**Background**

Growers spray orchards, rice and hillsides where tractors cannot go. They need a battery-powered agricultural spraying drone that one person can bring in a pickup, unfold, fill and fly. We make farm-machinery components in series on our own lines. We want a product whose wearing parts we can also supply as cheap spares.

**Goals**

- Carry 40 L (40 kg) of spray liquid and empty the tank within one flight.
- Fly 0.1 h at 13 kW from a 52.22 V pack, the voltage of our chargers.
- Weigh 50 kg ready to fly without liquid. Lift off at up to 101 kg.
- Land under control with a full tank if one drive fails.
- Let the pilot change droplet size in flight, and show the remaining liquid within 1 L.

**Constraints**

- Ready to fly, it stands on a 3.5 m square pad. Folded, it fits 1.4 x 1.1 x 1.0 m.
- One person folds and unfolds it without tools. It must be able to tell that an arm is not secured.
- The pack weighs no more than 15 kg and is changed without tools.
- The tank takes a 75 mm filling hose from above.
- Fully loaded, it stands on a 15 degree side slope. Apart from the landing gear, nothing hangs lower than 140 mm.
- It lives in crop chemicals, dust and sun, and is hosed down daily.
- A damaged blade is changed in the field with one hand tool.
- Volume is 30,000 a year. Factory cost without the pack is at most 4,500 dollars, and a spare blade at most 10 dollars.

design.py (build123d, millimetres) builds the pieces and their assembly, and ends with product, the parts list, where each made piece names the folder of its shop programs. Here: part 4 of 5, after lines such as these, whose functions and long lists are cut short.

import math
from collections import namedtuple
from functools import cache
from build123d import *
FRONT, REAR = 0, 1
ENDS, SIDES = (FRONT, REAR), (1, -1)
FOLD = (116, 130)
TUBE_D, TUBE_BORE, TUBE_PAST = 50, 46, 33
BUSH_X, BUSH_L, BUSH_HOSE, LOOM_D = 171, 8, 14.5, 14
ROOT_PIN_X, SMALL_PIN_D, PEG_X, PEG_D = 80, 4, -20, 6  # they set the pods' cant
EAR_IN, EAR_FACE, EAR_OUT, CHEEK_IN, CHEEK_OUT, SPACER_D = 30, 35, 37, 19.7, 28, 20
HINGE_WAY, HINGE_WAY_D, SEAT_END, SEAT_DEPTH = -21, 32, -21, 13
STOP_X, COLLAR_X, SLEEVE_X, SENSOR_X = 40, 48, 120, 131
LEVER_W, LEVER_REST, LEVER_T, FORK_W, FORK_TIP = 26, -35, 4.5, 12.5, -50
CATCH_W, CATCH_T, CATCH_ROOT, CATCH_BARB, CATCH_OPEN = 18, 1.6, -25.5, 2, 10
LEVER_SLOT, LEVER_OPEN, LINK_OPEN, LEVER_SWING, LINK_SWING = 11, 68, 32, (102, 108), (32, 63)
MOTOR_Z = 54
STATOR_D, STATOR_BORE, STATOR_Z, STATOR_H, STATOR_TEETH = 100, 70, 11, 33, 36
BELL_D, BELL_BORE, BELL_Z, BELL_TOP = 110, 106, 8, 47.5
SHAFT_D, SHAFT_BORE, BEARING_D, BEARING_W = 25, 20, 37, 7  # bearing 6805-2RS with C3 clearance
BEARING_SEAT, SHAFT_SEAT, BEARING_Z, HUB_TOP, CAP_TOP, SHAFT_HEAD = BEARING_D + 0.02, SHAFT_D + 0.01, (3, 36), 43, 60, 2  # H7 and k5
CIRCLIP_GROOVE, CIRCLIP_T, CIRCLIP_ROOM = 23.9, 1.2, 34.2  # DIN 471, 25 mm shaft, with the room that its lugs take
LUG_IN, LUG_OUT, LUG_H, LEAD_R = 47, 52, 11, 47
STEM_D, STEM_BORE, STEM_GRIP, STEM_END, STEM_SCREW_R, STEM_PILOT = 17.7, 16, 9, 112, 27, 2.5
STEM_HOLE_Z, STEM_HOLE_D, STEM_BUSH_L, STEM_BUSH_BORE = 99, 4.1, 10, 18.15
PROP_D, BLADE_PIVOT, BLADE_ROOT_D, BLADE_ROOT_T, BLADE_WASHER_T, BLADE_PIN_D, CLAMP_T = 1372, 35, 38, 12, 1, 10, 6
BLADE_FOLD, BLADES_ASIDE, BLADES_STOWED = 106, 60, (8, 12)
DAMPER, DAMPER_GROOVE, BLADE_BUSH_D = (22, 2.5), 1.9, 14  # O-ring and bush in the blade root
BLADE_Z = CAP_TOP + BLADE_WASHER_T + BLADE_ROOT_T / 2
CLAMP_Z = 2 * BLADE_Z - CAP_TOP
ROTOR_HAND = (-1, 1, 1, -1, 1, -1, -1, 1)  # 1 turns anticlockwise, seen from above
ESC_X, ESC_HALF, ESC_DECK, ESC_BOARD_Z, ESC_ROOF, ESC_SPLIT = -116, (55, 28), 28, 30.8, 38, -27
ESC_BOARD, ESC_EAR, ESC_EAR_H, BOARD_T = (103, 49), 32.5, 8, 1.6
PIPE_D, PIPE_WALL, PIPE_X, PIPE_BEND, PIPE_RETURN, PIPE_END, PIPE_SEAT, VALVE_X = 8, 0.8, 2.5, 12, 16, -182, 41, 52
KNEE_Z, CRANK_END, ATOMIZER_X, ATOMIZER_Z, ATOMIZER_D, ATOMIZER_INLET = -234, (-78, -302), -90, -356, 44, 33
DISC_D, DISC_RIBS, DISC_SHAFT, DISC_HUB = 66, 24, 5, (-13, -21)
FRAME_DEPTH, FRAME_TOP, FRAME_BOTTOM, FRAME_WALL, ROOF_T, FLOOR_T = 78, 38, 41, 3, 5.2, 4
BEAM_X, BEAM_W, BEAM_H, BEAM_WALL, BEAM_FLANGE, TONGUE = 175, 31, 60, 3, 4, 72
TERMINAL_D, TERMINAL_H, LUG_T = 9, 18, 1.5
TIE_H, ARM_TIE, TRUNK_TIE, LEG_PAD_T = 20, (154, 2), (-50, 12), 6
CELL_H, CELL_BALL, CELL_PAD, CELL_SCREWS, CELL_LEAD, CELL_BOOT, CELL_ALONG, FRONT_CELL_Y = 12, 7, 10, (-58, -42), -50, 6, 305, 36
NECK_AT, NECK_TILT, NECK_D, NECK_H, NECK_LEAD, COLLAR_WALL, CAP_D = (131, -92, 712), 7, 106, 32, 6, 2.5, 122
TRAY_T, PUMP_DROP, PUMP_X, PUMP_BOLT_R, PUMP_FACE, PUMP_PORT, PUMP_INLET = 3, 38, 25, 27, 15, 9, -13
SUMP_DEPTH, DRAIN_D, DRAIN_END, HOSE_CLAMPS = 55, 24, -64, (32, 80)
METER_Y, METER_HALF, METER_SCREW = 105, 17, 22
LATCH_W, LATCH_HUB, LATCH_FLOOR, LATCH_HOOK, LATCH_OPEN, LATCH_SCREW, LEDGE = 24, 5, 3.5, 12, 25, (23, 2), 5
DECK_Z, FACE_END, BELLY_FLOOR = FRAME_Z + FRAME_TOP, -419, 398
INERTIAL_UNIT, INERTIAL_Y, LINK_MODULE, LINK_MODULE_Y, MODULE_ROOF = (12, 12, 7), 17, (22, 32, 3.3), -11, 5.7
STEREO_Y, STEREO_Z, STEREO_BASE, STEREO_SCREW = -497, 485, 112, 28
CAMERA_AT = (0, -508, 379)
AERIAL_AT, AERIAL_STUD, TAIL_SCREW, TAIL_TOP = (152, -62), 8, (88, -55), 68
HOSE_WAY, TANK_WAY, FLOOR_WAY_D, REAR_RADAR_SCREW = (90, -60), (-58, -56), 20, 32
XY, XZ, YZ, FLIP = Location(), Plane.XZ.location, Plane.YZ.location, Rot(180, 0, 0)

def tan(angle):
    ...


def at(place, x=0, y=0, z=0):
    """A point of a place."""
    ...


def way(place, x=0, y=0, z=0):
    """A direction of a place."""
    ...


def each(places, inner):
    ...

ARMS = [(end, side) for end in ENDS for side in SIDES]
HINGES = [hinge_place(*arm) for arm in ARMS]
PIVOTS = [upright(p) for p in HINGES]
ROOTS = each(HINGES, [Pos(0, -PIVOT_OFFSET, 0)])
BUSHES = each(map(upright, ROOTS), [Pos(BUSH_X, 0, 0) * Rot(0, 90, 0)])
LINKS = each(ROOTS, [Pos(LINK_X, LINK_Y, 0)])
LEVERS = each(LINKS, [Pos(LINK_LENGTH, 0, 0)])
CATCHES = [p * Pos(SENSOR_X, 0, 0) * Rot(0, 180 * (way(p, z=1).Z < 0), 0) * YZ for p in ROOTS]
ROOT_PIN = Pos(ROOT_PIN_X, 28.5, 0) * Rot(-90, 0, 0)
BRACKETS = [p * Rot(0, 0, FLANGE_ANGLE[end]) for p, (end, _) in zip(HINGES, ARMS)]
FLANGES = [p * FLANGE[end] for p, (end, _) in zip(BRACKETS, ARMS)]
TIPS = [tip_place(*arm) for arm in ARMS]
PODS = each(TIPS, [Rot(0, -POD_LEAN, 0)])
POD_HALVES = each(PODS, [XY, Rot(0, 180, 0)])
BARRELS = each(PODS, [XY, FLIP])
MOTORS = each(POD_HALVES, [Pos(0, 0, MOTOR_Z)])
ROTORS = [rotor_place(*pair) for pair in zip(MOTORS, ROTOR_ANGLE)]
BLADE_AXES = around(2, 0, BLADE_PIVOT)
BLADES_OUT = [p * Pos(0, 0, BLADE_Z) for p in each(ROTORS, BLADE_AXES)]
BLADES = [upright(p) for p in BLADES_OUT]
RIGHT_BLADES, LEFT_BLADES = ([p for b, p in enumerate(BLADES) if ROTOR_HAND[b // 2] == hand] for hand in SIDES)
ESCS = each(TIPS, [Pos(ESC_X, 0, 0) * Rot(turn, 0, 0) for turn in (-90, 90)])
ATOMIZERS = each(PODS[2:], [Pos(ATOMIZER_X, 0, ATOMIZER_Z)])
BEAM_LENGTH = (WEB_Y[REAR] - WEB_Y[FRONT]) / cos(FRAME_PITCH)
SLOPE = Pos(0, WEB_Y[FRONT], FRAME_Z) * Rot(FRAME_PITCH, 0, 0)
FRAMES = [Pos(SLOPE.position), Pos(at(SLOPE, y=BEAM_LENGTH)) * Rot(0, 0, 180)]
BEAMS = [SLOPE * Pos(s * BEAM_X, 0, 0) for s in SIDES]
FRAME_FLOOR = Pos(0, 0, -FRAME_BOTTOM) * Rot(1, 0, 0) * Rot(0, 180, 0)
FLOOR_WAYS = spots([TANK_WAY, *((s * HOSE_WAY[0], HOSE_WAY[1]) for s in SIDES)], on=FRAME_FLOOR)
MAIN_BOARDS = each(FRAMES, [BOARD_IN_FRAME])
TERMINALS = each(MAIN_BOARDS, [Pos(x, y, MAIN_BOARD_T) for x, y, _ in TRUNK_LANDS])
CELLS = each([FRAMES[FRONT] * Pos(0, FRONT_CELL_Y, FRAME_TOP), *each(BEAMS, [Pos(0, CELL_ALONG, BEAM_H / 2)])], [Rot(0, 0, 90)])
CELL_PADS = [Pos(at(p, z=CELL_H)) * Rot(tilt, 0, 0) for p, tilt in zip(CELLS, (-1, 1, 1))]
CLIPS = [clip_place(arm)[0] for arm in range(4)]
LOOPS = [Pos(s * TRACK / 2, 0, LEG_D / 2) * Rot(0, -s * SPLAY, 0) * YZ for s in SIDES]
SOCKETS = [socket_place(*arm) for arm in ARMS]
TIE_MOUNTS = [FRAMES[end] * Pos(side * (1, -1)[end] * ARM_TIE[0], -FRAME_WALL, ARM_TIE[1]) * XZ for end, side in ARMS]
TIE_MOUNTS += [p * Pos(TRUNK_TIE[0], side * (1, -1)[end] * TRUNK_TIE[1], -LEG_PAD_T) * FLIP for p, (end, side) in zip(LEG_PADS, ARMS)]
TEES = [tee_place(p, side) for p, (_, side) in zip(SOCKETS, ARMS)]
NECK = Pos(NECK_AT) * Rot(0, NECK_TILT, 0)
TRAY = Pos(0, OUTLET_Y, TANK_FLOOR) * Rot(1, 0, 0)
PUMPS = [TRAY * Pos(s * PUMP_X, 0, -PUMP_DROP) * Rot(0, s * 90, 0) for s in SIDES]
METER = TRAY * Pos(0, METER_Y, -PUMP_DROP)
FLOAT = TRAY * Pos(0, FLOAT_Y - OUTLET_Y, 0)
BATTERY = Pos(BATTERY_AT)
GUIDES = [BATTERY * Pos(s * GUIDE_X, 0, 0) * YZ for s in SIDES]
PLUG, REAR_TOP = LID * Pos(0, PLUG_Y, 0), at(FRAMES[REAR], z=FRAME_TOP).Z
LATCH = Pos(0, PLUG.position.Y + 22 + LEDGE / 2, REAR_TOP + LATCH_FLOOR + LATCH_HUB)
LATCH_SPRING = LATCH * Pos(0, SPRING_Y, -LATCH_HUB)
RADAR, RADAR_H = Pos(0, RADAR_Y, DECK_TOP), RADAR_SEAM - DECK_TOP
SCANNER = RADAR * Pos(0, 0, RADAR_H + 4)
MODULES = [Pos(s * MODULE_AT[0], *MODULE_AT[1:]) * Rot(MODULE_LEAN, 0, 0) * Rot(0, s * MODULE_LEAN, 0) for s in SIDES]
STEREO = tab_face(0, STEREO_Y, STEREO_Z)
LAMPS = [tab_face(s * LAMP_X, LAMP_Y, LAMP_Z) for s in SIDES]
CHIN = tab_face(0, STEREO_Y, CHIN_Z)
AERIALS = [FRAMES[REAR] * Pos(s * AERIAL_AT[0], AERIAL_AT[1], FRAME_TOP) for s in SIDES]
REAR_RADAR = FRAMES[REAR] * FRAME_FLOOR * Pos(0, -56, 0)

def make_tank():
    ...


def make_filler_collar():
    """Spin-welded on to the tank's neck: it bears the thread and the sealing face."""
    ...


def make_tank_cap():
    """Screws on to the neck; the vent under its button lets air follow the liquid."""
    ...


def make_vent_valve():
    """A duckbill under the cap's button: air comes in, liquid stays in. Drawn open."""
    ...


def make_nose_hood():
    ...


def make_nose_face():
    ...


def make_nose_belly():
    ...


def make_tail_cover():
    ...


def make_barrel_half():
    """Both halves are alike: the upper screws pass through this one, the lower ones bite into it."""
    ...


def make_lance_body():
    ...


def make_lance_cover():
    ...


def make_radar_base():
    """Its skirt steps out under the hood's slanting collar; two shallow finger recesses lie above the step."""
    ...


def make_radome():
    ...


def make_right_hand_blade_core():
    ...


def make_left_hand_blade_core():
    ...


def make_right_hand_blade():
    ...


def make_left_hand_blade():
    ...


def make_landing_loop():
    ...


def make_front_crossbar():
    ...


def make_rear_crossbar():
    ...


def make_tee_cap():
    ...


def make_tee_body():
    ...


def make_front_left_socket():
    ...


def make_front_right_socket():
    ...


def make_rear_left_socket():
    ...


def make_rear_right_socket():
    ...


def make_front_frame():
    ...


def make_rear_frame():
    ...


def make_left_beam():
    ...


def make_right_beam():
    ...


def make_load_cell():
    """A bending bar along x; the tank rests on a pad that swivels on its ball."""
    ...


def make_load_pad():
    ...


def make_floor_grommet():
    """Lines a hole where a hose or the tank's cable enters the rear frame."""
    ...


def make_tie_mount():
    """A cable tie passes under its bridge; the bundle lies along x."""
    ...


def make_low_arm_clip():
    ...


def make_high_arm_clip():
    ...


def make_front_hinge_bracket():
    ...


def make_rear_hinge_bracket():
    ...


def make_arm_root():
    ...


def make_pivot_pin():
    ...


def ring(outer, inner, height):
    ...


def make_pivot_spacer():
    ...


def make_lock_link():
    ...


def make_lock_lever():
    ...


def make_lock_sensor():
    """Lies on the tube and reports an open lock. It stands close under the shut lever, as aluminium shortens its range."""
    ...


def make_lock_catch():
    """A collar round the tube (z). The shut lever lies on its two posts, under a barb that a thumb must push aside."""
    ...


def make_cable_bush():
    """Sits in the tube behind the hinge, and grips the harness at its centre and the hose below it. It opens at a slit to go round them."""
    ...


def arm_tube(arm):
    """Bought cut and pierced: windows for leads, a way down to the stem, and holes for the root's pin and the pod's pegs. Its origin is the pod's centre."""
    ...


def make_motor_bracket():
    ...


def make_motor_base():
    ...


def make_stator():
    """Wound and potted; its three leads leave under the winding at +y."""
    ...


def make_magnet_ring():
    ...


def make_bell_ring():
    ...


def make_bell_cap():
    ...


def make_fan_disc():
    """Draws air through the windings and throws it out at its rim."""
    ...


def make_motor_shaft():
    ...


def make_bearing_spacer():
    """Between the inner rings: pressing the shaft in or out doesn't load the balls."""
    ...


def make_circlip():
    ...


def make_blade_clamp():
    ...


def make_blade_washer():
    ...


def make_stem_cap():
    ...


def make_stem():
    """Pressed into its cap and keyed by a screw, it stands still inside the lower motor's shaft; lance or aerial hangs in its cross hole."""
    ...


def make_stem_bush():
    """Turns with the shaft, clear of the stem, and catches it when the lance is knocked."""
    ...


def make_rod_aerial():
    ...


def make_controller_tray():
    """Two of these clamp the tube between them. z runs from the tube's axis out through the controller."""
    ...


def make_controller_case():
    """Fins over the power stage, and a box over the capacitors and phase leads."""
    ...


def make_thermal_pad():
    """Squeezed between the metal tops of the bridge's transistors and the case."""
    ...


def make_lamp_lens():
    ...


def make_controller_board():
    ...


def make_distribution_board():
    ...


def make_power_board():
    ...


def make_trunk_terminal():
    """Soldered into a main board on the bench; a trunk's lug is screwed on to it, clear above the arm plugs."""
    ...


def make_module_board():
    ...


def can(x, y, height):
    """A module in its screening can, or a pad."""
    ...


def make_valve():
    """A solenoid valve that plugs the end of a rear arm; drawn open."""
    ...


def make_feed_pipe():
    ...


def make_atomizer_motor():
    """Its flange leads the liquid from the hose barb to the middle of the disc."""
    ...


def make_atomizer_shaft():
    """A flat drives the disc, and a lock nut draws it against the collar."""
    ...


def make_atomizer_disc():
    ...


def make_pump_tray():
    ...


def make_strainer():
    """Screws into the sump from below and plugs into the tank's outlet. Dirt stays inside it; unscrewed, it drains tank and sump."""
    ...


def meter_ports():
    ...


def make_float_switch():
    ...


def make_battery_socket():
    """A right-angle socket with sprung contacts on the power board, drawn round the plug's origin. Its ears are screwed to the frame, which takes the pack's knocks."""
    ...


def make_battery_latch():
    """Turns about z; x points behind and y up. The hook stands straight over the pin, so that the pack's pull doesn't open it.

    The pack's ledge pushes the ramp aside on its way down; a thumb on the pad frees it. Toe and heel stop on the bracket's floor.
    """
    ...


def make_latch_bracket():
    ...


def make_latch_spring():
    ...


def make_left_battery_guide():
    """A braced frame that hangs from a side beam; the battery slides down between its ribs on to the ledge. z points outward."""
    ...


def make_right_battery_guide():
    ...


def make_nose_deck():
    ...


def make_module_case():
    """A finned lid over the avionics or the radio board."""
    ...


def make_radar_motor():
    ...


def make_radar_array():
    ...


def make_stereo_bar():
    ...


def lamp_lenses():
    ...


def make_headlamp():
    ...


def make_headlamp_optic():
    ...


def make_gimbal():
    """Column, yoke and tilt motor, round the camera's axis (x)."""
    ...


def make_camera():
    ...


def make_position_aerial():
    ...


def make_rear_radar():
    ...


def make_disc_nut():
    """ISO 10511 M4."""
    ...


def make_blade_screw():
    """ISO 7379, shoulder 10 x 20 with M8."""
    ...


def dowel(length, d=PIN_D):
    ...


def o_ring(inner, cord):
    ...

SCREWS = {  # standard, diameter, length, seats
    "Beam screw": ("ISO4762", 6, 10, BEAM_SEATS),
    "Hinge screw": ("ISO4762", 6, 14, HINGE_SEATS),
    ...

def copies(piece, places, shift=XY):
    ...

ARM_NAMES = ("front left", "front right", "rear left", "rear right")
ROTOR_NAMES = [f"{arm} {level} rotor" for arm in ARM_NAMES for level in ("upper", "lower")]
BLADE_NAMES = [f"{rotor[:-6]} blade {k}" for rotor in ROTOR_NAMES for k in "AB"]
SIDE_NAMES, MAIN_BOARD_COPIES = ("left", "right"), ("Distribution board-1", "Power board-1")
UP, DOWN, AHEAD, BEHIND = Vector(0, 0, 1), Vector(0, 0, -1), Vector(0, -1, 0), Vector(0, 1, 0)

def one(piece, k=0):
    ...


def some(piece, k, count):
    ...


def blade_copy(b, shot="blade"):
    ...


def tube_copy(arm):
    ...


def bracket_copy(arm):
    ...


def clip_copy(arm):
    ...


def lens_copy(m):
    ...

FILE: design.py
def joins():
    # Each pump's magnets don't touch: they couple through the cup's wall and turn as one body
    # The valves are bedded in silicone sealant that a knife frees, and the cells' tabs are laser-welded to their manager
    rows = [["Radome-1", "Radar base-1", "glue"], ["Pump tray-1", "Tank-1", "weld"], ["Filler collar-1", "Tank-1", "weld"], ["Vent valve-1", "Tank cap-1", "press"],
            ["Cell stack-1", "Battery case-1", "glue"], ["Battery manager-1", "Cell stack-1", "solder"], ["Battery socket-1", "Power board-1", "solder"],
            ["Battery lid-1", "Battery case-1", "glue"], ["Battery plug-1", "Battery lid-1", "glue"], ["Latch pin-1", "Latch bracket-1", "press"],
            ["Inertial unit-1", "Avionics board-1", "solder"], ["Link module-1", "Radio board-1", "solder"], ["Link pad-1", "Link module-1", "glue"]]
    rows += [[terminal, board, "solder"] for end, board in enumerate(MAIN_BOARD_COPIES) for terminal in some("Trunk terminal", end, 4)]
    rows += [[blade_copy(b), held, how] for b in range(16) for held, how in ((blade_copy(b, "blade core"), "overmould"), (one("Blade bush", b), "press"))]
    rows += [[one("Hose clamp", k), one("Pump hose", k // 2), "crimp"] for k in range(4)]
    rows += [[one("Tie mount", k), ("Front frame-1", "Rear frame-1")[k % 4 // 2], "glue"] for k in range(len(TIE_MOUNTS))]
    rows += [["Tank-1", cell, "rests"] for cell in some("Load pad", 0, 3)] + [[grommet, "Rear frame-1", "press"] for grommet in some("Floor grommet", 0, 3)]
    for m in range(8):
        rows += [[one(a, m), one(b, m), how] for a, b, how in (("Stator", "Motor base", "glue"), ("Magnet ring", "Bell ring", "glue"), ("Bell ring", "Bell cap", "glue"),
                                                              ("Motor shaft", "Bell cap", "press"), ("Thermal pad", "Controller case", "glue"))]
        rows += [[outer, one("Motor base", m), "glue"] for outer in some("Bearing outer ring", m, 2)]  # retaining compound
        rows += [[inner, one("Motor shaft", m), "press"] for inner in some("Bearing inner ring", m, 2)]
        rows += [[one(piece, m), tube_copy(m // 2), "clamp"] for piece in ("Motor bracket", "Controller tray")] + [[lens_copy(m), one("Controller tray", m), "glue"]]
    for a in range(4):
        rows += [[tube_copy(a), one("Arm root", a), "glue"], [one("Lock sensor", a), tube_copy(a), "glue"], [one("Stem", a), one("Stem cap", a), "press"],
                 [one("Cable bush", a), tube_copy(a), "glue"], [one("Link pin", a), bracket_copy(a), "press"], [one("Lever pin", a), one("Lock lever", a), "press"],
                 [one("Stem bush", a), one("Motor shaft", 2 * a + 1), "press"], [one("Root pin", a), one("Arm root", a), "press"], [one("Lock catch", a), tube_copy(a), "glue"]]
    for k in range(2):
        rows += [[one("Valve", k), tube_copy(k + 2), "glue"], [one("Feed pipe", k), one("Valve", k), "press"],
                 [one("Impeller", k), one("Impeller magnet", k), "stake"], [one("Pump bush", k), one("Impeller", k), "press"], [one("Pump spindle", k), one("Pump cup", k), "press"],
                 [one("Impeller magnet", k), one("Pump rotor", k), "magnet"], [one("Pump hose", k), one("Pump housing", k), "press"], [one("Pump hose", k), "Flow meter-1", "press"]]
        rows += [[one(half, k), held, "clamp"] for half in ("Lance body", "Lance cover") for held in (one("Stem", k + 2), one("Atomizer motor", k))]
    return rows


def stowed_blades(aside=0):
    """Joint values that lay each pair of blades together along its arm; the rear ones are turned aside while the arms fold."""
    values = {}
    for m, rotor in enumerate(ROTORS):
        arm = rotor.inverse() * HINGES[m // 2]
        toward = way(arm, -1, -tan(BLADES_STOWED[m % 2]))
        values[ROTOR_NAMES[m]] = round(math.degrees(math.atan2(-toward.X, toward.Y)) + math.copysign(aside * (m // 4), way(arm, z=1).Z))
        values[BLADE_NAMES[2 * m]], values[BLADE_NAMES[2 * m + 1]] = 90, -90
    return values


def unlocked(arm):
    return {f"{arm} catch": CATCH_OPEN, f"{arm} lever": -LEVER_OPEN, f"{arm} link": -LINK_OPEN}


def hinge(name, on, place, **more):
    return {"name": name, "type": "hinge", "on": on, "moves": name, "at": at(place), "axis": way(place, z=1), **more}


def joints():
    rows = []
    for a, arm in enumerate(ARM_NAMES):
        end, locked = a // 2, [one("Lock lever", a), one("Arm root", a)]
        first = unlocked(ARM_NAMES[a - 2]) | {f"{ARM_NAMES[a - 2]} arm": FOLD[FRONT]} if end == REAR else {}
        rows += [hinge(f"{arm} arm", "frame", HINGES[a], range=[0, FOLD[end]], after=unlocked(arm) | stowed_blades(BLADES_ASIDE) | first, holds_by=locked),
                 hinge(f"{arm} link", "frame", LINKS[a], range=[-LINK_SWING[end], 0], after={f"{arm} catch": CATCH_OPEN, f"{arm} lever": -LEVER_OPEN}, holds_by=locked),
                 hinge(f"{arm} lever", f"{arm} link", LEVERS[a], range=[-LEVER_SWING[end], 0], after={f"{arm} catch": CATCH_OPEN},
                       holds_by=[one("Lock catch", a), one("Lock lever", a)])]
    rows += [hinge(name, f"{ARM_NAMES[m // 2]} arm", ROTORS[m]) for m, name in enumerate(ROTOR_NAMES)]
    for b, place in enumerate(each(ROTORS, BLADE_AXES)):
        over = one("Blade washer", 2 * b + 1 - b // 2 % 2)
        rows.append(hinge(BLADE_NAMES[b], ROTOR_NAMES[b // 2], place * Pos(0, 0, BLADE_Z), range=[-BLADE_FOLD, BLADE_FOLD], holds_by=[one("Blade damper", b), over]))
    for k, side in enumerate(SIDE_NAMES):
        rows += [hinge(f"{side} atomizer", f"rear {side} arm", ATOMIZERS[k]), hinge(f"{side} pump", "frame", PUMPS[k])]
    return rows + [hinge("radar", "frame", SCANNER), hinge("camera", "frame", Pos(CAMERA_AT) * YZ, range=[-15, 90]),
                   hinge("cap", "frame", NECK, type="screw", pitch=NECK_LEAD, range=[0, 1080], comes_out=True, holds_by=["Cap gasket-1", "Filler collar-1"]),
                   hinge("battery latch", "frame", LATCH * YZ * FLIP, range=[0, LATCH_OPEN]),
                   hinge("battery", "frame", BATTERY, type="slide", range=[0, 320], comes_out=True, after={"battery latch": LATCH_OPEN}, holds_by="hand")]  # let go, it slides home and latches


def limbs():
    box = [[-55, LEVER_W / 2 - CATCH_BARB - 0.2, -CATCH_W], [CATCH_ROOT, 24, CATCH_W]]
    return [{"name": f"{arm} catch", "of": one("Lock catch", a), "box": box, "at": at(CATCHES[a], CATCH_ROOT, LEVER_W / 2 + 0.3 + CATCH_T / 2), "axis": way(CATCHES[a], z=-1),
             "range": [0, CATCH_OPEN]} for a, arm in enumerate(ARM_NAMES)]


def stops():
    rows = [(f"{arm} arm", 0, one("Stop screw", 2 * a), bracket_copy(a)) for a, arm in enumerate(ARM_NAMES)]
    rows += [(f"{arm} lever", 0, one("Lock lever", a), one("Lock catch", a)) for a, arm in enumerate(ARM_NAMES)]
    rows += [("battery latch", end, "Battery latch-1", "Latch bracket-1") for end in (0, LATCH_OPEN)] + [("battery", 0, "Battery case-1", "Left battery guide-1")]
    return [{"joint": joint, "at": value, "between": pair} for joint, value, *pair in rows]


def drives():
    rows = [{"joint": name, "by": [one("Stator", m), one("Magnet ring", m)], "rated": 9, "peak": 18, "speed": 14400} for m, name in enumerate(ROTOR_NAMES)]
    for k, side in enumerate(SIDE_NAMES):
        rows += [{"joint": f"{side} atomizer", "by": [one("Atomizer motor", k), one("Atomizer shaft", k)], "rated": 0.06, "peak": 0.1, "speed": 72000},
                 {"joint": f"{side} pump", "by": [one("Pump motor", k), one("Pump rotor", k)], "rated": 0.12, "peak": 0.15, "speed": 72000}]
    return rows + [{"joint": "radar", "by": ["Radar motor-1", "Radar array-1"], "rated": 0.02, "peak": 0.03, "speed": 5400},
                   {"joint": "camera", "by": ["Gimbal-1", "Camera-1"], "rated": 0.03, "peak": 0.05, "speed": 90}]


def put(names, toward=None, travel=40):
    step = {"put": names if isinstance(names, list) else [names]}
    return [step if toward is None else step | {"from": toward, "travel": travel}]


def fasten(name, first=0, count=None, sunk=3):
    """Steps that drive some screws of a kind; those that come the same way share a step."""
    ways = {}
    for k, seat in list(enumerate(SCREWS[name][3]))[first:][:count]:
        ways.setdefault(tuple(round(v, 5) for v in way(seat, z=1)), []).append(one(name, k))
    return [step for toward, names in ways.items() for step in put(names, toward, SCREWS[name][2] + sunk)]


def group(name, steps, toward, travel):
    return [{"group": name, "steps": steps}, *put(f"@{name}", toward, travel)]


def frame_steps():
    steps = put("Front frame-1") + put(["Left beam-1", "Right beam-1"], way(SLOPE, y=1), 60) + put("Rear frame-1", way(SLOPE, y=1), 60) + fasten("Beam screw")
    for a in range(4):
        steps += put(bracket_copy(a), way(FLANGES[a], z=1)) + put(clip_copy(a), way(CLIPS[a], x=1))
    steps += fasten("Hinge screw") + fasten("Clip screw") + put("Left battery guide-1", (-1, 0, 0)) + put("Right battery guide-1", (1, 0, 0)) + fasten("Guide screw")
    steps += put(some("Load cell", 0, 3) + some("Load pad", 0, 3), UP) + fasten("Load cell screw")
    steps += group("distribution board", put("Distribution board-1") + put(some("Trunk terminal", FRONT, 4), AHEAD), AHEAD, 90)
    steps += group("power board", put("Power board-1") + put(["Battery socket-1", *some("Trunk terminal", REAR, 4)], BEHIND), BEHIND, 90)
    steps += fasten("Connector screw") + fasten("Board screw")
    steps += [step for k, mount in enumerate(TIE_MOUNTS) for step in put(one("Tie mount", k), way(mount, z=1), 10)] + fasten("Lug screw")
    steps += put(some("Position aerial", 0, 2), UP) + put(["Rear radar-1", *some("Floor grommet", 0, 3)], way(REAR_RADAR, z=1)) + fasten("Rear radar screw")
    for k, side in enumerate(SIDE_NAMES):
        leg = put(one("Landing loop", k))
        for a in (k, k + 2):
            leg += put(one(f"{ARM_NAMES[a].capitalize()} socket"), way(SOCKETS[a], z=-1), 60) + fasten("Leg screw", a, 1)
        steps += group(f"{side} skid", leg, DOWN, 40)
    steps += fasten("Socket screw")
    for end, bar in enumerate(("Front crossbar-1", "Rear crossbar-1")):
        steps += put(bar, (AHEAD, BEHIND)[end], 60)
        for a in (2 * end, 2 * end + 1):
            steps += put(one("Tee body", a), way(TEES[a], z=-1)) + put(one("Tee cap", a), way(TEES[a], z=1)) + fasten("Tee screw", 2 * a, 2) + fasten("Crossbar screw", a, 1)
    return steps


def motor_steps(m):
    out = way(MOTORS[m], z=1)
    bell = put(one("Bell cap", m)) + put(one("Motor shaft", m), out, 70) + put(one("Bell ring", m), -out, 60) + put(one("Magnet ring", m), -out, 60)
    bell += put(one("Stem bush", m // 2), out, 15) * (m % 2)
    steps = put(one("Motor base", m)) + put(one("Stator", m), out, 50)
    for k, toward in ((2 * m, -out), (2 * m + 1, out)):
        steps += put(one("Bearing spacer", m), out) * (k % 2) + put([one("Bearing outer ring", k), one("Bearing inner ring", k)], toward)
    steps += group(f"bell {m + 1}", bell + put(one("Fan disc", m), out) + fasten("Fan screw", 2 * m, 2), out, 60) + put(one("Circlip", m), -out, 20)
    if m % 2:
        stem = put(one("Stem cap", m // 2)) + put(one("Stem", m // 2), out) + fasten("Stem key screw", m // 2, 1)
        steps += group(f"stem {m // 2 + 1}", stem, -out, 130) + fasten("Stem screw", 3 * (m // 2), 3)
    return group(f"motor {m + 1}", steps, out, 160) + fasten("Motor screw", 4 * m, 4)


def arm_steps(a):
    along, beside, up, pair = way(HINGES[a], x=1), way(HINGES[a], y=-1), way(PIVOTS[a], z=1), (2 * a, 2 * a + 1)
    root = put(tube_copy(a)) + put(one("Cable bush", a), -along, 140) + put(one("Lock catch", a), -along, 110) + put(one("Arm root", a), -along, 90)
    root += put(one("Root pin", a), way(ROOTS[a], y=1), 10)
    root += put(one("Pivot spacer", 2 * a), up) + put(one("Pivot spacer", 2 * a + 1), -up) + fasten("Stop screw", 2 * a, 2)
    lock = put(one("Lock link", a)) + put(one("Lock lever", a), along) + put(one("Lever pin", a), up)
    steps = group(f"arm {a + 1}", root, way(BRACKETS[a], x=1), 90) + put(one("Pivot pin", a), up, 80) + put(one("Pivot washer", a), -up, 10) + fasten("Pivot screw", a, 1)
    for m in pair:
        steps += put(one("Motor bracket", m), way(MOTORS[m], z=1)) + put(one("Controller tray", m), way(ESCS[m], z=1))
    steps += fasten("Waist screw", 4 * a, 4) + fasten("Tray screw", 2 * a, 2)
    for m in pair:
        steps += put(one("Controller board", m), way(ESCS[m], z=1))
    steps += put(one("Lock sensor", a), beside)
    steps += [{"group": f"lock {a + 1}", "steps": lock}, {"put": [f"@lock {a + 1}"], "path": [along * 2, along * 10 + beside * 10, along * 10, beside * 60]}] + put(one("Link pin", a), up, 80)
    if a > 1:
        steps += put(one("Valve", a - 2), along) + put(one("Feed pipe", a - 2), along, 70)
    return steps + motor_steps(pair[0]) + motor_steps(pair[1])


def pod_closing_steps(a):
    steps, side, down, k = [], way(PODS[a], y=1), way(PODS[a], z=-1), a % 2
    if a > 1:
        atomizer = put([one("Atomizer motor", k), one("Atomizer shaft", k)]) + put(one("Atomizer disc", k), down) + put(one("Disc nut", k), down, 10)
        steps += put(one("Lance body", k), side) + group(f"atomizer {k + 1}", atomizer, -side, 60) + put(one("Lance cover", k), -side) + fasten("Lance screw", 3 * k, 3)
        steps += fasten("Atomizer screw", 4 * k, 4)
    else:
        steps += put(one("Rod aerial", k), down) + fasten("Aerial screw", k, 1)
    for m in (2 * a, 2 * a + 1):
        out = way(ESCS[m], z=1)
        steps += group(f"case {m + 1}", put(one("Controller case", m)) + put(one("Thermal pad", m), -out), out, 40)
        steps += fasten("Controller screw", 4 * m, 4) + put(lens_copy(m), out) + put(one("Barrel half", m), way(BARRELS[m], y=1), 80)
    return steps + fasten("Barrel screw", 4 * a, 4)


def nose_steps():
    steps = put("Nose deck-1") + put("Radar base-1", UP) + fasten("Radar screw") + put(["Radar motor-1", "Radar array-1"], UP) + fasten("Scanner screw") + put("Radome-1", UP, 100)
    avionics = put("Avionics board-1") + put("Inertial unit-1", way(MODULES[0], z=-1))
    radio = put("Radio board-1") + put("Link module-1", way(MODULES[1], z=1)) + put("Link pad-1", way(MODULES[1], z=1))
    for k, built in enumerate((("avionics", avionics), ("radio", radio))):
        steps += group(*built, way(MODULES[k], z=1), 40) + put(one("Module case", k), way(MODULES[k], z=1)) + put([one("Headlamp", k), *some("Headlamp optic", k, 2)], AHEAD, 60)
    steps += fasten("Module screw") + fasten("Lamp screw") + put(["Gimbal-1", "Camera-1"], way(CHIN, y=-1)) + fasten("Gimbal screw") + put("Stereo bar-1", AHEAD) + fasten("Stereo screw")
    return group("nose", steps, UP, 160) + fasten("Deck screw")


def tank_steps():
    up = way(TRAY, z=1)
    steps = put("Tank-1") + put("Filler collar-1", way(NECK, z=1)) + put(some("Tank grommet", 1, 2), -up) + put("Float switch-1", -up, 60) + put("Pump tray-1", -up)
    for k, place in enumerate(PUMPS):
        inward = way(place, z=-1)
        pump = put([one("Pump motor", k), one("Pump rotor", k)]) + put(one("Pump cup", k), inward) + put(one("Pump seal", k), inward)
        impeller = put(one("Impeller", k)) + put(one("Impeller magnet", k), -inward) + put(one("Pump bush", k), inward)
        pump += put(one("Thrust washer", k), inward) + group(f"impeller {k + 1}", impeller, inward, 40) + put(one("Pump spindle", k), inward, 50)
        pump += put(one("Pump housing", k), inward) + fasten("Pump screw", 4 * k, 4)
        steps += put(one("Tank grommet", k), -inward) + group(f"pump {k + 1}", pump, -inward, 30)
    steps += fasten("Pump foot screw") + group("strainer", put("Strainer-1") + put("Drain gasket-1", up, 80), -up, 80)
    for k in range(2):
        hose = put(one("Pump hose", k)) + put(one("Hose clamp", 2 * k), way(TRAY, y=-1), 10) + put(one("Hose clamp", 2 * k + 1), way(TRAY, y=1), 10)
        steps += group(f"hose {k + 1}", hose, way(TRAY, y=1), 40)
    steps += put("Flow meter-1", way(TRAY, y=1), 60) + fasten("Meter screw") + put("Spray board-1", up) + put("Spray cover-1", up) + fasten("Spray cover screw")
    cap = group("cap", put("Tank cap-1") + put(["Cap gasket-1", "Vent valve-1"], way(NECK, z=-1)), way(NECK, z=1), 4 * NECK_LEAD)
    cap[-1] |= {"lead": NECK_LEAD, "at": at(NECK)}
    return group("tank", steps, UP, 520) + cap


def battery_steps():
    lid = put("Battery lid-1") + put("Battery handle-1", UP) + fasten("Battery screw", 0, 2)
    steps = put("Battery case-1") + put("Cell stack-1", UP, 280) + put(["Battery manager-1", "Battery plug-1"], UP, 60)
    steps += put(["Button gasket-1", *some("Busbar", 0, 2)], UP) + fasten("Busbar screw")
    steps = group("battery", steps + group("battery lid", lid, UP, 40) + fasten("Battery screw", 2), UP, 380)
    latch = put("Latch bracket-1") + put("Latch spring-1", UP) + put("Battery latch-1", UP) + put("Latch pin-1", (1, 0, 0))
    return steps + group("latch", latch, BEHIND, 60) + fasten("Latch screw")


def order():
    steps = frame_steps() + [step for a in range(4) for step in arm_steps(a)] + nose_steps() + tank_steps() + [step for a in range(4) for step in pod_closing_steps(a)]
    steps += put("Nose hood-1", UP, 200) + put("Nose belly-1", DOWN, 100) + put("Nose face-1", AHEAD, 130) + battery_steps() + put("Tail cover-1", UP, 170) + fasten("Shell screw", sunk=50)
    for m, rotor in enumerate(ROTORS):
        out, washers = way(rotor, z=1), some("Blade washer", m, 4)
        propeller = put(washers[::2], out)
        for b in (2 * m, 2 * m + 1):
            shots = put(blade_copy(b, "blade core")) + put(blade_copy(b), way(BLADES[b], z=1))
            propeller += group(f"blade {b + 1}", shots + put([one("Blade bush", b), one("Blade damper", b)], way(BLADES[b], z=1), 20), out, 40)
        propeller += put(washers[1::2], out) + put(one("Blade clamp", m), out, 60) + put(some("Blade screw", m, 2), out)
        k = next(k for k, step in enumerate(steps) if step.get("put") == ["Rod aerial-1"])  # the lower clamps pass over the stems
        steps[k:k] = propeller
    return steps


def flows():
    """The rigid stretches of each spray line; hoses join them."""
    rows = []
    for k in range(2):
        rows += [(at(TRAY, z=-12), at(METER * meter_ports()[k], z=METER_HALF + 12)), (at(TIPS[k + 2], 6), at(PODS[k + 2], PIPE_X, 0, PIPE_END + 2)),
                 (at(ATOMIZERS[k], ATOMIZER_INLET, 0, 12), at(ATOMIZERS[k], 10, 0, -7))]
    return [{"of": "water", "bar": 1.5, "in": start, "out": end, "bore": 3} for start, end in rows]


def thrusts():
    """Each pod lifts a quarter of the greatest takeoff weight, 101 kg."""
    return [{"on": one("Motor base", 2 * a), "newtons": 250, "way": way(pod, z=1), "at": at(pod, z=MOTOR_Z)} for a, pod in enumerate(PODS)]


def show():
    turning = {name: 1080 * ROTOR_HAND[m] * (1, -1)[m % 2] for m, name in enumerate(ROTOR_NAMES)}
    spraying = {f"{side} {unit}": 2160 for side in SIDE_NAMES for unit in ("pump", "atomizer")}
    aside, stowed = ({name: value + turning.get(name, 0) for name, value in stowed_blades(angle).items()} for angle in (BLADES_ASIDE, 0))
    every = lambda joint, value: {f"{arm} {joint}": value for arm in ARM_NAMES}
    return [{"light": True, "seconds": 0.3}, {"move": turning | spraying | {"radar": 720, "camera": 60}, "seconds": 4, "steady": True},
            {"move": every("catch", CATCH_OPEN), "seconds": 0.2}, {"move": aside | every("lever", -LEVER_OPEN), "seconds": 1},
            {"move": every("link", -LINK_OPEN) | every("catch", 0), "seconds": 0.3},
            {"move": {f"{arm} arm": FOLD[FRONT] for arm in ARM_NAMES[:2]}, "seconds": 1}, {"move": {f"{arm} arm": FOLD[REAR] for arm in ARM_NAMES[2:]}, "seconds": 1},
            {"move": stowed, "seconds": 0.5}]


# ---------------------------------------------------------------- wiring
# VBAT   52 V, 250 A in loaded hover, 290 A at the drives' rating: pack, through its manager's switch and fuse > blade plug > power board > two bolted
#        AWG6 trunks > distribution board. At its rated 9 N m a propeller takes 36 A: XT90 > AWG10 in the arm > its controller board, which limits
#        the current > three phase leads with bullets, 45 A. Pumps (2.9 A) hang on the spray board, atomizers (1.5 A) on the power board.
# +12V   distribution board, five converters of 1 A: radar; a headlamp and a camera, twice; avionics and radio, from either of the other two.
#        Power board, 1 A: valves and rear radar. Controller and spray boards make their own, and every board makes its 3.3 V.
# Fuses  3 A for each atomizer, 8 A for the tank, 4 A for each pump.
# CAN    500 kbit/s, twisted pairs; the trunk ends in 120 ohms on each main board. The pack reports on it through its plug.
# Inputs load cells and lock sensors on the main boards, flow meter and float on the spray board; aerials and the camera's video by coax.
# Plugs  JST GH on the main boards, one pin count for each pin-out: headlamps 2, trunk CAN 3, 12 V with CAN 4, arm signals 5, load cells 6.
# Stop   over CAN from the radio link, or by the pack's button. There are no brakes, encoders or powered fans: the controllers read the back-EMF.

COLOURS = {"VBAT": "red", "+12V": "red", "+3V3": "red", "GND": "black", "CANH": "yellow", "CANL": "green"}
CAN = [("CANH", 0.05), ("CANL", 0.05)]
COAX, HOSE, LANCE_HOSE = {"kind": "coax RG178", "d": 1.8}, {"kind": "black PU hose 8x5.5", "d": 8}, {"kind": "black PU hose 10x7", "d": 10}
CUT = {  # free lengths of each harness, in the order of its runs
    "front left arm": [42, 50, 75, 280, 90, 432, 70, 70, 230, 70, 335], "front right arm": [42, 50, 75, 280, 90, 432, 70, 70, 105, 70, 335],
    "rear arm": [42, 50, 138, 295, 90, 417, 70, 70, 115, 235, 530], "phase leads": [100], "trunk": [678, 64, 54, 64, 54, 95, 105], "load cell": [110, 330],
    "left RTK aerial": [125, 655], "right RTK aerial": [250, 655], "headlamp": [140, 95], "pump": [115], "arm hose": [750, 620], "lance hose": [190], "avionics": [115],
    "radio": [115], "radar": [90, 140], "stereo cameras": [95, 105], "camera": [50, 105], "front load cell": [60], "rear radar": [60], "tank": [435],
    "flow meter": [75], "video": [130], "pack data": [55], "float": [80, 110, 55],
}


def socket(board, ref, **more):
    return {"board": board, "ref": f"J{ref}", **more}


def lead(piece, place, point, out, by="lead", row=(1, 0, 0), **more):
    return {"on": piece, "by": by, "at": at(place, *point), "out": way(place, *out), "row": way(place, *row), **more}


def breakout(place, point, along=(1, 0, 0)):
    return {"at": at(place, *point), "along": way(place, *along)}


def taped(piece, *where):
    return {"by": "tape", "on": piece, **breakout(*where)}


def gripped(arm, x=0):
    return {"by": one("Cable bush", arm), **breakout(BUSHES[arm], (x, 0, BUSH_L / 2), (0, 0, 1))}


def tied(mount, bundle):
    return {"tie": one("Tie mount", mount), **breakout(TIE_MOUNTS[mount], (0, 0, TIE_H + bundle / 2))}


def led(place, *points, side=1):
    """Points that the fitter leads a run through."""
    return [at(place, side * x, y, z) for x, y, z in points]


def supply(rail, amps):
    return [(rail, amps), ("GND", amps)]


def wires(nets, size="AWG26", start="near", end="far", pins=(1, 2, 3, 4), to=(1, 2, 3, 4)):
    return [[net, f"{start}.{a}", f"{end}.{b}", f"{size} {COLOURS.get(net[:4], 'white')}", amps] for (net, amps), a, b in zip(nets, pins, to)]


def pair(start="near", end="far", pins=(1, 2), to=(1, 2)):
    """The CAN bus, where it runs beside heavy wires."""
    return {"kind": "2x0.14 twisted pair", "from": start, "to": end, "cores": [[net, str(a), str(b), COLOURS[net], amps] for (net, amps), a, b in zip(CAN, pins, to)]}


def harness(name, kind, after, ends, holds, runs, **more):
    """Each run is (cover or manner, start, holds and points..., end); every start and hold takes the next of the kind's free lengths."""
    lengths = iter(CUT[kind])
    measured = lambda stops: [item for stop in stops for item in ((stop, next(lengths)) if isinstance(stop, str) else (stop,))]
    runs = [{"via": [*measured(stops), last], **({"cover": cover} if isinstance(cover, str) else cover or {})} for cover, *stops, last in runs]
    return {"name": name[0].upper() + name[1:], "after": after, "ends": ends, "holds": holds, "runs": runs, **more}


def link(name, kind, after, first, stops, last, cover=None, **more):
    """A harness without branches; its stops are holds and points."""
    holds = {f"hold{k}": stop for k, stop in enumerate(stops) if isinstance(stop, dict)}
    via = [f"hold{k}" if isinstance(stop, dict) else stop for k, stop in enumerate(stops)]
    return harness(name, kind, after, {"near": first, "far": last}, holds, [(cover, "near", *via, "far")], **more)


def through_hinge(a, y=0, z=0):
    return [at(FLANGES[a], HINGE_WAY + y, z), *led(ROOTS[a], (5, y - 4, z), (60, y, z))]


def down_stem(a):
    return led(PODS[a], (-22, 0, -12), (-8, 0, -28), (-4.7, 0, -48), (-4.7, 0, -150))

def arm_harness(a):
    (end, side), k = ARMS[a], a % 2
    s, name, after = side * (1, -1)[end], f"{ARM_NAMES[a]} arm", one("Tray screw", 2 * a + 1)
    board, tip, port = MAIN_BOARD_COPIES[end], TIPS[a], s < 0
    ends = {"feed1": socket(board, 2 + 2 * port, keyed="coloured rings"), "feed2": socket(board, 3 + 2 * port, keyed="coloured rings"),
            "signal": socket(board, 8 + port), "lock": lead(one("Lock sensor", a), ROOTS[a], (SENSOR_X, -TUBE_D / 2, 0), (0, 1, 0), "JST GH 2")}
    holds = {"inboard": tied(a, LOOM_D), "root": gripped(a), "tip": breakout(tip, (ESC_X - 55, 0, 0))}
    over_plugs = [at(FRAMES[end], s * 90, -32, 5)] if end == REAR else []
    runs = [(None, "feed1", "inboard"), (None, "feed2", "inboard"), (None, "signal", *over_plugs, "inboard"), (None, "inboard", *through_hinge(a), "root"), (None, "root", "lock"),
            ("braid", "root", "tip")]
    bus, rows = pair("signal", "drive1", to=(3, 4)), wires(CAN, "AWG26", "drive1", "drive2", (3, 4), (3, 4))
    rows += wires(supply(f"LOCK{port + 1}", 0.01), "AWG26", "signal", "lock", (3, 4))
    for n, m in enumerate((2 * a, 2 * a + 1), 1):
        ends[f"drive{n}"] = socket(one("Controller board", m), 1, out=way(ESCS[m], z=-1))
        runs.append((None, "tip", f"drive{n}"))
        rows += wires(supply("VBAT", 36), "AWG10 silicone", f"feed{n}", f"drive{n}", (2, 1))
    if end == REAR:
        ends |= {"spray": socket(board, 10 + port), "valve": lead(one("Valve", k), tip, (18, 12, 0), (-1, 0, 0), "JST PH 2", (0, 0, 1)),
                 "atomizer": lead(one("Atomizer motor", k), ATOMIZERS[k], (0, 0, 38), (0, 0, 1), "JST PH 4", (0, 1, 0), fitted_in_place=True)}
        runs += [(None, "spray", *over_plugs, "inboard"), ("twisted", "tip", *led(tip, (ESC_X, 0, 14), (-30, 10, 4)), "valve"),
                 ("sleeve", "tip", at(tip, ESC_X, 0, -13), *down_stem(a), *led(PODS[a], (-7, 0, -222), (-50, 0, -270)), "atomizer")]
        rows += wires(supply(f"VBAT_DISC{port + 1}", 1.5) + CAN, "AWG24", "spray", "atomizer") + wires([("+12V", 0.25), (f"VALVE{port + 1}", 0.25)], "AWG24", "spray", "valve", (5, 6))
        return harness(name, "rear arm", after, ends, holds, runs, wires=rows, cables=[bus])
    ends |= {"radio": socket("Radio board-1", 2 + k, exit=way(MODULES[1], y=1)), "aerial": lead(one("Rod aerial", k), MOTORS[2 * a + 1], (0, 0, STEM_END), (0, 0, -1), "solder")}
    holds["roof"] = under_roof(FRONT, s * 108, -54)
    runs += [(None, "radio", at(MODULES[1], 7 * s, 2, -22), at(FRAMES[end], 20 * s - 56, -76, 18), "roof", "inboard"), ("sleeve", "tip", at(tip, ESC_X, 0, -13), *down_stem(a), "aerial")]
    return harness(name, name, after, ends, holds, runs, wires=rows, cables=[bus, COAX | {"from": "radio", "to": "aerial"}])


def phase_leads(m):
    flip = (1, -1)[m % 2]
    motor = lead(one("Stator", m), MOTORS[m], (0, flip * (LEAD_R - 0.5), STATOR_Z - 3), (0, 0, -1), "bullet", (-flip, 0, 0), pitch=5.5, amps=70, mm2=6)
    return link(f"{ROTOR_NAMES[m]} leads", "phase leads", one("Motor screw", 4 * m + 3), socket(one("Controller board", m), 2, out=way(ESCS[m], 1, 0, 0.5)), [], motor,
                wires=wires([(phase, 45) for phase in "UVW"], "AWG10 silicone", to=(3, 2, 1)))


def along_beam(side, x, z):
    """From the front frame's web to the rear frame's."""
    return led(SLOPE, *((x, y, z) for y in (0, 60, BEAM_LENGTH / 2, BEAM_LENGTH - 60, BEAM_LENGTH)), side=side)


def under_roof(end, x, y):
    """Taped to the inside of a cross frame's top, running across the craft."""
    return taped(("Front frame-1", "Rear frame-1")[end], FRAMES[end], (x, y, FRAME_TOP - ROOF_T - 1.2 - y * tan(1)))


def bridge_nets(cell):
    return supply("+3V3", 0.01) + [(f"CELL{cell}{pole}", 0.01) for pole in "PN"]


def trunk(k):
    """Through the left (0) or right (1) side beam, with a lug at each end of each wire; the right one also carries the CAN pair."""
    s, (front, rear) = SIDES[k], FRAMES
    through = [at(rear, -s * 166, -28, -16), *along_beam(s, 171.5, -13)[::-1], at(front, s * 166, -28, -16)]
    ends, rows, runs = {}, [], [({"dressed": True, "cover": "ties"}, "rear", *through, "front")]  # it lies loose in the beam
    for pole, net in enumerate(("VBAT", "GND")):
        for hold, n, outward in (("front", 2 * k + pole, s), ("rear", 6 - 2 * k + pole, -s)):
            ends[hold + net] = lead(one("Trunk terminal", n), TERMINALS[n], (0, 0, TERMINAL_H), (outward, 0, 0), "ring M5", (0, 0, 1), amps=120, mm2=16)
            runs.append((None, hold + net, hold))
        rows += wires([(net, 72)], "AWG6 silicone", "rear" + net, "front" + net)
    if k:
        ends |= {"near": socket("Power board-1", 16), "far": socket("Distribution board-1", 16)}
        runs += [(None, "near", at(rear, 70, -44, -29), "rear"), (None, "front", at(front, -75, -44, -29), "far")]
    holds = {"rear": tied(k + 6, 14.5), "front": tied(k + 4, 14.5)}
    return harness(f"{SIDE_NAMES[k]} trunk", "trunk", "Tie mount-8", ends, holds, runs, wires=rows, cables=[pair()] * k)


def arm_hose(k):
    """From the flow meter through frame, hinge and arm to the valve; sleeved as far as it can chafe."""
    a, s = k + 2, SIDES[k]
    ends = {"meter": lead("Flow meter-1", METER * meter_ports()[k], (0, 0, METER_HALF + 14), (0, 0, 1), "fitting"),
            "valve": lead(one("Valve", k), TIPS[a], (4, 0, 0), (-1, 0, 0), "fitting", (0, 1, 0))}
    rising = [*led(XY, (40, 170, 235), (80, 228, 430), side=s), *led(FRAMES[REAR], (*HOSE_WAY, -FRAME_BOTTOM), (104, -66, 0), (150, -54, 14), side=-s)]
    runs = [("sleeve", "meter", *rising, *through_hinge(a, -4, -10 * way(ROOTS[a], z=1).Z), "root"), (None, "root", at(TIPS[a], ESC_X, -8, 15), "valve")]
    holds = {"root": gripped(a, BUSH_HOSE)}
    return harness(f"{SIDE_NAMES[k]} arm hose", "arm hose", one("Controller board", 2 * a + 1), ends, holds, runs, cables=[HOSE | {"from": "meter", "to": "valve"}])


def side_harnesses(k):
    """Load cell, aerial, lamp, pump and lance hose of the left (0) or right (1) side."""
    s, name, (front, rear) = SIDES[k], SIDE_NAMES[k], FRAMES
    own = lambda kind, *rest, **more: link(f"{name} {kind}", kind if kind in CUT else f"{name} {kind}", *rest, **more)
    coax, hose = ([kind | {"from": "near", "to": "far"}] for kind in (COAX, LANCE_HOSE))
    return [
        own("load cell", "@nose", socket("Power board-1", 15 - k, keyed="labels"),
            [under_roof(REAR, -s * 125, -30), at(rear, -s * 175, 0, 18), at(SLOPE, s * BEAM_X, CELL_ALONG, 15)],
            lead(one("Load cell", k + 1), CELLS[k + 1], (CELL_LEAD, 0, -CELL_BOOT), (0, 0, -1)), "twisted", wires=wires(bridge_nets(2 - k))),
        own("RTK aerial", "@nose", socket("Avionics board-1", 2 + k, exit=way(MODULES[0], y=1)),
            [at(MODULES[0], 7 * s, -2, -22), at(front, 60 + 30 * s, -76, 24), under_roof(FRONT, s * 125, -34), *along_beam(s, 167, 14), at(rear, -s * 166, -35, 17)],
            lead(one("Position aerial", 1 - k), AERIALS[1 - k], (0, 0, -AERIAL_STUD), (0, 0, -1)), cables=coax),
        own("headlamp", "@nose", socket("Distribution board-1", 15 + 2 * k, keyed="labels"), [taped("Nose deck-1", XY, (s * 146, -406, DECK_Z - 1.2), (0, 1, 0))],
            lead(one("Headlamp", k), LAMPS[k], (0, -14, 0), (0, 0, -1)), wires=wires([(f"+12V_{name.upper()}", 0.5), ("LAMP", 0.5)])),
        own("pump", "Spray board-1", socket("Spray board-1", 2 + k), led(TRAY, (80, 85, 0), side=s), lead(one("Pump motor", k), PUMPS[k], (0, 27, 48), (0, 1, 0), row=(0, 0, 1)),
            wires=wires(supply(f"VBAT_PUMP{k + 1}", 2.9) + [(f"{net}{k + 1}", 0.01) for net in ("SPEED", "TACHO")], "AWG22")),
        own("lance hose", f"@atomizer {k + 1}", lead(one("Feed pipe", k), PODS[k + 2], (PIPE_X, 0, PIPE_END), (0, 0, -1), "fitting"), led(PODS[k + 2], (-4, 0, -238), (-50, 0, -282)),
            lead(one("Atomizer motor", k), ATOMIZERS[k], (ATOMIZER_INLET, 0, 14), (0, 0, 1), "fitting"), cables=hose),
    ]


def body_harnesses():
    own = lambda name, after, first, stops, last, nets, size="AWG26": link(name, name, after, first, stops, last, "twisted", wires=wires(nets, size))
    nose = lambda name, ref, stops, last, amps, rail: own(name, "@nose", socket("Distribution board-1", ref, keyed="labels"), stops, last, supply(rail, amps) + CAN)
    under_deck = lambda x: taped("Nose deck-1", XY, (x, -412, DECK_Z - 1.3), (0, 1, 0))
    front, rear = FRAMES
    return [
        nose("avionics", 10, [], socket("Avionics board-1", 1), 0.1, "+12V_FLIGHT>+12V"),
        nose("radio", 11, [], socket("Radio board-1", 1), 0.5, "+12V_FLIGHT>+12V"),
        nose("radar", 12, [under_deck(0), at(RADAR, z=-3)], lead("Radar motor-1", SCANNER, (0, 0, 0), (0, 0, -1)), 1, "+12V_RADAR"),
        nose("stereo cameras", 13, [under_deck(-25)], lead("Stereo bar-1", STEREO, (-STEREO_BASE / 2, -4, 0), (0, 0, -1)), 0.25, "+12V_RIGHT"),
        nose("camera", 14, [taped("Front frame-1", front * FRAME_FLOOR, (0, -66, -FLOOR_T - 1.3), (0, 1, 0))],
             lead("Gimbal-1", Pos(CAMERA_AT), (0, 38, 74), (0, 0, 1)), 0.25, "+12V_LEFT"),
        link("video", "video", "Gimbal screw-2", socket("Radio board-1", 4, exit=way(MODULES[1], y=1)), [at(MODULES[1], 0, -4, -25), Vector(-50, -445, 490)],
             lead("Gimbal-1", Pos(CAMERA_AT), (-12, 38, 74), (0, 0, 1)), cables=[COAX | {"from": "near", "to": "far"}]),
        own("pack data", "Battery plug-1", lead("Battery manager-1", BATTERY, (0, 28, 248), (0, 0, 1), "JST GH 2"), [], lead("Battery plug-1", PLUG, (0, -32.8, 2), (0, -1, 0)), CAN),
        own("front load cell", "Board screw-8", socket("Distribution board-1", 18), led(front, (8, -30, 22)),
            lead("Load cell-1", CELLS[0], (CELL_LEAD, 0, -CELL_BOOT), (0, 0, -1), row=(0, 1, 0)), bridge_nets(1)),
        own("rear radar", "Rear radar-1", socket("Power board-1", 13), [], lead("Rear radar-1", REAR_RADAR, (0, 0, 0), (0, 0, -1)), supply("+12V", 0.35) + CAN),
        own("tank", "@tank", socket("Power board-1", 12), [at(rear * FRAME_FLOOR, *TANK_WAY), *led(XY, (-56, 215, 380), (-10, 150, 265))], socket("Spray board-1", 1),
            supply("VBAT_TANK>VBAT", 6) + CAN, "AWG18 silicone"),
        own("flow meter", "Spray board-1", socket("Spray board-1", 4), led(TRAY, (68, 92, -8)), lead("Flow meter-1", METER, (46, 0, 10), (1, 0, 0), row=(0, 1, 0)),
            supply("+12V", 0.1) + [("FLOW1", 0.01), ("FLOW2", 0.01)]),
        own("float", "Spray board-1", socket("Spray board-1", 5),
            [at(TRAY, -66, 62, -7), taped("Pump tray-1", TRAY, (-64, 22, -TRAY_T - 1.1), (0, 1, 0)), at(TRAY, -62, -44, -11), taped("Tank-1", TRAY, (-45, -72, -1.1), (1, -0.4, 0))],
            lead("Float switch-1", FLOAT, (0, 0, -8), (0, 0, -1)), supply("LEVEL", 0.01)),
    ]


def harnesses():
    return [*map(arm_harness, range(4)), *map(phase_leads, range(8)), *map(trunk, range(2)), *map(arm_hose, range(2)), *side_harnesses(0), *side_harnesses(1), *body_harnesses()]


if __name__ == "__main__":
    assembly = Compound(children=[
        FRAMES[FRONT] * make_front_frame(),  # Front frame-1
        FRAMES[REAR] * make_rear_frame(),  # Rear frame-1
        BEAMS[0] * make_left_beam(),  # Left beam-1
        BEAMS[1] * make_right_beam(),  # Right beam-1
        *copies(make_low_arm_clip(), CLIPS[:2]),  # Low arm clip
        *copies(make_high_arm_clip(), CLIPS[2:]),  # High arm clip
        GUIDES[0] * make_left_battery_guide(),  # Left battery guide-1
        GUIDES[1] * make_right_battery_guide(),  # Right battery guide-1
        *copies(make_load_cell(), CELLS),  # Load cell
        *copies(make_load_pad(), CELL_PADS),  # Load pad
        *copies(make_tie_mount(), TIE_MOUNTS),  # Tie mount
        *copies(make_floor_grommet(), each(FRAMES[REAR:], FLOOR_WAYS)),  # Floor grommet
        MAIN_BOARDS[FRONT] * make_distribution_board(),  # Distribution board-1
        MAIN_BOARDS[REAR] * make_power_board(),  # Power board-1
        *copies(make_trunk_terminal(), TERMINALS),  # Trunk terminal
        PLUG * make_battery_socket(),  # Battery socket-1
        LATCH * make_latch_bracket(),  # Latch bracket-1
        LATCH * YZ * make_battery_latch(),  # Battery latch-1
        LATCH * YZ * Pos(0, 0, -16) * dowel(32, SMALL_PIN_D),  # Latch pin-1
        LATCH_SPRING * make_latch_spring(),  # Latch spring-1
        *copies(make_landing_loop(), LOOPS),  # Landing loop
        SOCKETS[0] * make_front_left_socket(),  # Front left socket-1
        SOCKETS[1] * make_front_right_socket(),  # Front right socket-1
        SOCKETS[2] * make_rear_left_socket(),  # Rear left socket-1
        SOCKETS[3] * make_rear_right_socket(),  # Rear right socket-1
        TEES[0] * Pos(TEES[0].position.X, 0, 0) * make_front_crossbar(),  # Front crossbar-1
        TEES[2] * Pos(TEES[2].position.X, 0, 0) * make_rear_crossbar(),  # Rear crossbar-1
        *copies(make_tee_body(), TEES),  # Tee body
        *copies(make_tee_cap(), TEES),  # Tee cap
        *copies(make_front_hinge_bracket(), BRACKETS[:2]),  # Front hinge bracket
        *copies(make_rear_hinge_bracket(), BRACKETS[2:]),  # Rear hinge bracket
        *copies(make_arm_root(), ROOTS),  # Arm root
        *copies(make_pivot_pin(), PIVOTS, Pos(0, 0, EAR_OUT)),  # Pivot pin
        *copies(make_pivot_spacer(), each(PIVOTS, [XY, FLIP]), Pos(0, 0, CHEEK_OUT)),  # Pivot spacer
        *copies(ring(15, 5.3, 1.2), PIVOTS, FLIP * Pos(0, 0, EAR_OUT)),  # Pivot washer
        *copies(make_lock_link(), LINKS),  # Lock link
        *copies(dowel(2 * EAR_FACE), LINKS, Pos(0, 0, -EAR_FACE)),  # Link pin
        *copies(make_lock_lever(), LEVERS),  # Lock lever
        *copies(dowel(LEVER_W), LEVERS, Pos(0, 0, -LEVER_W / 2)),  # Lever pin
        TIPS[0] * arm_tube(0),  # Front left tube-1
        TIPS[1] * arm_tube(1),  # Front right tube-1
        TIPS[2] * arm_tube(2),  # Rear left tube-1
        TIPS[3] * arm_tube(3),  # Rear right tube-1
        *copies(make_cable_bush(), BUSHES),  # Cable bush
        *copies(make_lock_sensor(), ROOTS),  # Lock sensor
        *copies(make_lock_catch(), CATCHES),  # Lock catch
        *copies(dowel(6, SMALL_PIN_D), ROOTS, ROOT_PIN * FLIP),  # Root pin
        *copies(make_motor_bracket(), POD_HALVES),  # Motor bracket
        *copies(make_barrel_half(), BARRELS),  # Barrel half
        *copies(make_controller_tray(), ESCS),  # Controller tray
        *copies(make_controller_board(), ESCS, Pos(0, 0, ESC_BOARD_Z)),  # Controller board
        *copies(make_controller_case(), ESCS),  # Controller case
        *copies(make_thermal_pad(), ESCS),  # Thermal pad
        *copies(make_lamp_lens(), ESCS[:4]),  # Red lens
        *copies(make_lamp_lens(), ESCS[4:]),  # Green lens
        *copies(make_motor_base(), MOTORS),  # Motor base
        *copies(make_stator(), MOTORS),  # Stator
        *copies(ring(BEARING_D, 29.4, BEARING_W), each(MOTORS, [Pos(0, 0, z) for z in BEARING_Z])),  # Bearing outer ring
        *copies(ring(28.8, SHAFT_D, BEARING_W), each(ROTORS, [Pos(0, 0, z) for z in BEARING_Z])),  # Bearing inner ring
        *copies(make_motor_shaft(), ROTORS),  # Motor shaft
        *copies(make_bearing_spacer(), ROTORS, Pos(0, 0, BEARING_Z[0] + BEARING_W)),  # Bearing spacer
        *copies(make_circlip(), ROTORS, Pos(0, 0, BEARING_Z[0] - CIRCLIP_T)),  # Circlip
        *copies(make_bell_cap(), ROTORS),  # Bell cap
        *copies(make_bell_ring(), ROTORS, Pos(0, 0, BELL_Z)),  # Bell ring
        *copies(make_magnet_ring(), ROTORS),  # Magnet ring
        *copies(make_fan_disc(), ROTORS),  # Fan disc
        *copies(make_blade_washer(), each(BLADES_OUT, [FLIP, XY]), Pos(0, 0, BLADE_ROOT_T / 2)),  # Blade washer
        *copies(make_right_hand_blade(), RIGHT_BLADES),  # Right-hand blade
        *copies(make_left_hand_blade(), LEFT_BLADES),  # Left-hand blade
        *copies(make_right_hand_blade_core(), RIGHT_BLADES),  # Right-hand blade core
        *copies(make_left_hand_blade_core(), LEFT_BLADES),  # Left-hand blade core
        *copies(ring(BLADE_BUSH_D, BLADE_PIN_D + 0.04, BLADE_ROOT_T), BLADES, Pos(0, 0, -BLADE_ROOT_T / 2)),  # Blade bush
        *copies(o_ring(*DAMPER), BLADES, Pos(0, 0, (BLADE_ROOT_T - DAMPER_GROOVE) / 2)),  # Blade damper
        *copies(make_blade_clamp(), ROTORS, Pos(0, 0, CLAMP_Z)),  # Blade clamp
        *copies(make_blade_screw(), each(ROTORS, BLADE_AXES), Pos(0, 0, CLAMP_Z + CLAMP_T)),  # Blade screw
        *copies(make_stem_cap(), MOTORS[1::2]),  # Stem cap
        *copies(make_stem(), MOTORS[1::2], Pos(0, 0, -STEM_GRIP)),  # Stem
        *copies(make_stem_bush(), ROTORS[1::2], Pos(0, 0, CAP_TOP + SHAFT_HEAD - STEM_BUSH_L)),  # Stem bush
        *copies(make_rod_aerial(), MOTORS[1:4:2]),  # Rod aerial
        *copies(make_valve(), TIPS[2:]),  # Valve
        *copies(make_feed_pipe(), PODS[2:], XZ),  # Feed pipe
        *copies(make_lance_body(), PODS[2:]),  # Lance body
        *copies(make_lance_cover(), PODS[2:]),  # Lance cover
        *copies(make_atomizer_motor(), ATOMIZERS),  # Atomizer motor
        *copies(make_atomizer_shaft(), ATOMIZERS),  # Atomizer shaft
        *copies(make_atomizer_disc(), ATOMIZERS),  # Atomizer disc
        *copies(make_disc_nut(), ATOMIZERS, Pos(0, 0, DISC_HUB[1]) * FLIP),  # Disc nut
        make_nose_deck(),  # Nose deck-1
        RADAR * make_radar_base(),  # Radar base-1
        RADAR * Pos(0, 0, RADAR_H) * make_radome(),  # Radome-1
        SCANNER * make_radar_motor(),  # Radar motor-1
        SCANNER * Rot(0, 0, 90) * make_radar_array(),  # Radar array-1
        MODULES[0] * make_module_board(),  # Avionics board-1
        MODULES[1] * make_module_board(),  # Radio board-1
        MODULES[0] * Pos(0, INERTIAL_Y, 0) * FLIP * can(*INERTIAL_UNIT),  # Inertial unit-1
        MODULES[1] * Pos(0, LINK_MODULE_Y, BOARD_T) * can(*LINK_MODULE),  # Link module-1
        MODULES[1] * Pos(0, LINK_MODULE_Y, MODULE_ROOF - 1) * can(*LINK_MODULE[:2], 1),  # Link pad-1
        *copies(make_module_case(), MODULES),  # Module case
        STEREO * make_stereo_bar(),  # Stereo bar-1
        *copies(make_headlamp(), LAMPS),  # Headlamp
        *copies(make_headlamp_optic(), each(LAMPS, lamp_lenses())),  # Headlamp optic
        Pos(CAMERA_AT) * make_gimbal(),  # Gimbal-1
        Pos(CAMERA_AT) * make_camera(),  # Camera-1
        make_nose_hood(),  # Nose hood-1
        make_nose_face(),  # Nose face-1
        make_nose_belly(),  # Nose belly-1
        FRAMES[REAR] * make_tail_cover(),  # Tail cover-1
        *copies(make_position_aerial(), AERIALS),  # Position aerial
        REAR_RADAR * make_rear_radar(),  # Rear radar-1
        make_tank(),  # Tank-1
        NECK * make_filler_collar(),  # Filler collar-1
        NECK * make_tank_cap(),  # Tank cap-1
        NECK * Pos(0, 0, NECK_H - 0.4) * ring(NECK_D, NECK_D - 16, 2),  # Cap gasket-1
        NECK * Pos(0, 0, NECK_H + 11.1) * make_vent_valve(),  # Vent valve-1
        FLOAT * make_float_switch(),  # Float switch-1
        TRAY * make_pump_tray(),  # Pump tray-1
        TRAY * make_strainer(),  # Strainer-1
        TRAY * Pos(0, 0, DRAIN_END - 1.6) * ring(DRAIN_D + 7, DRAIN_D, 2),  # Drain gasket-1
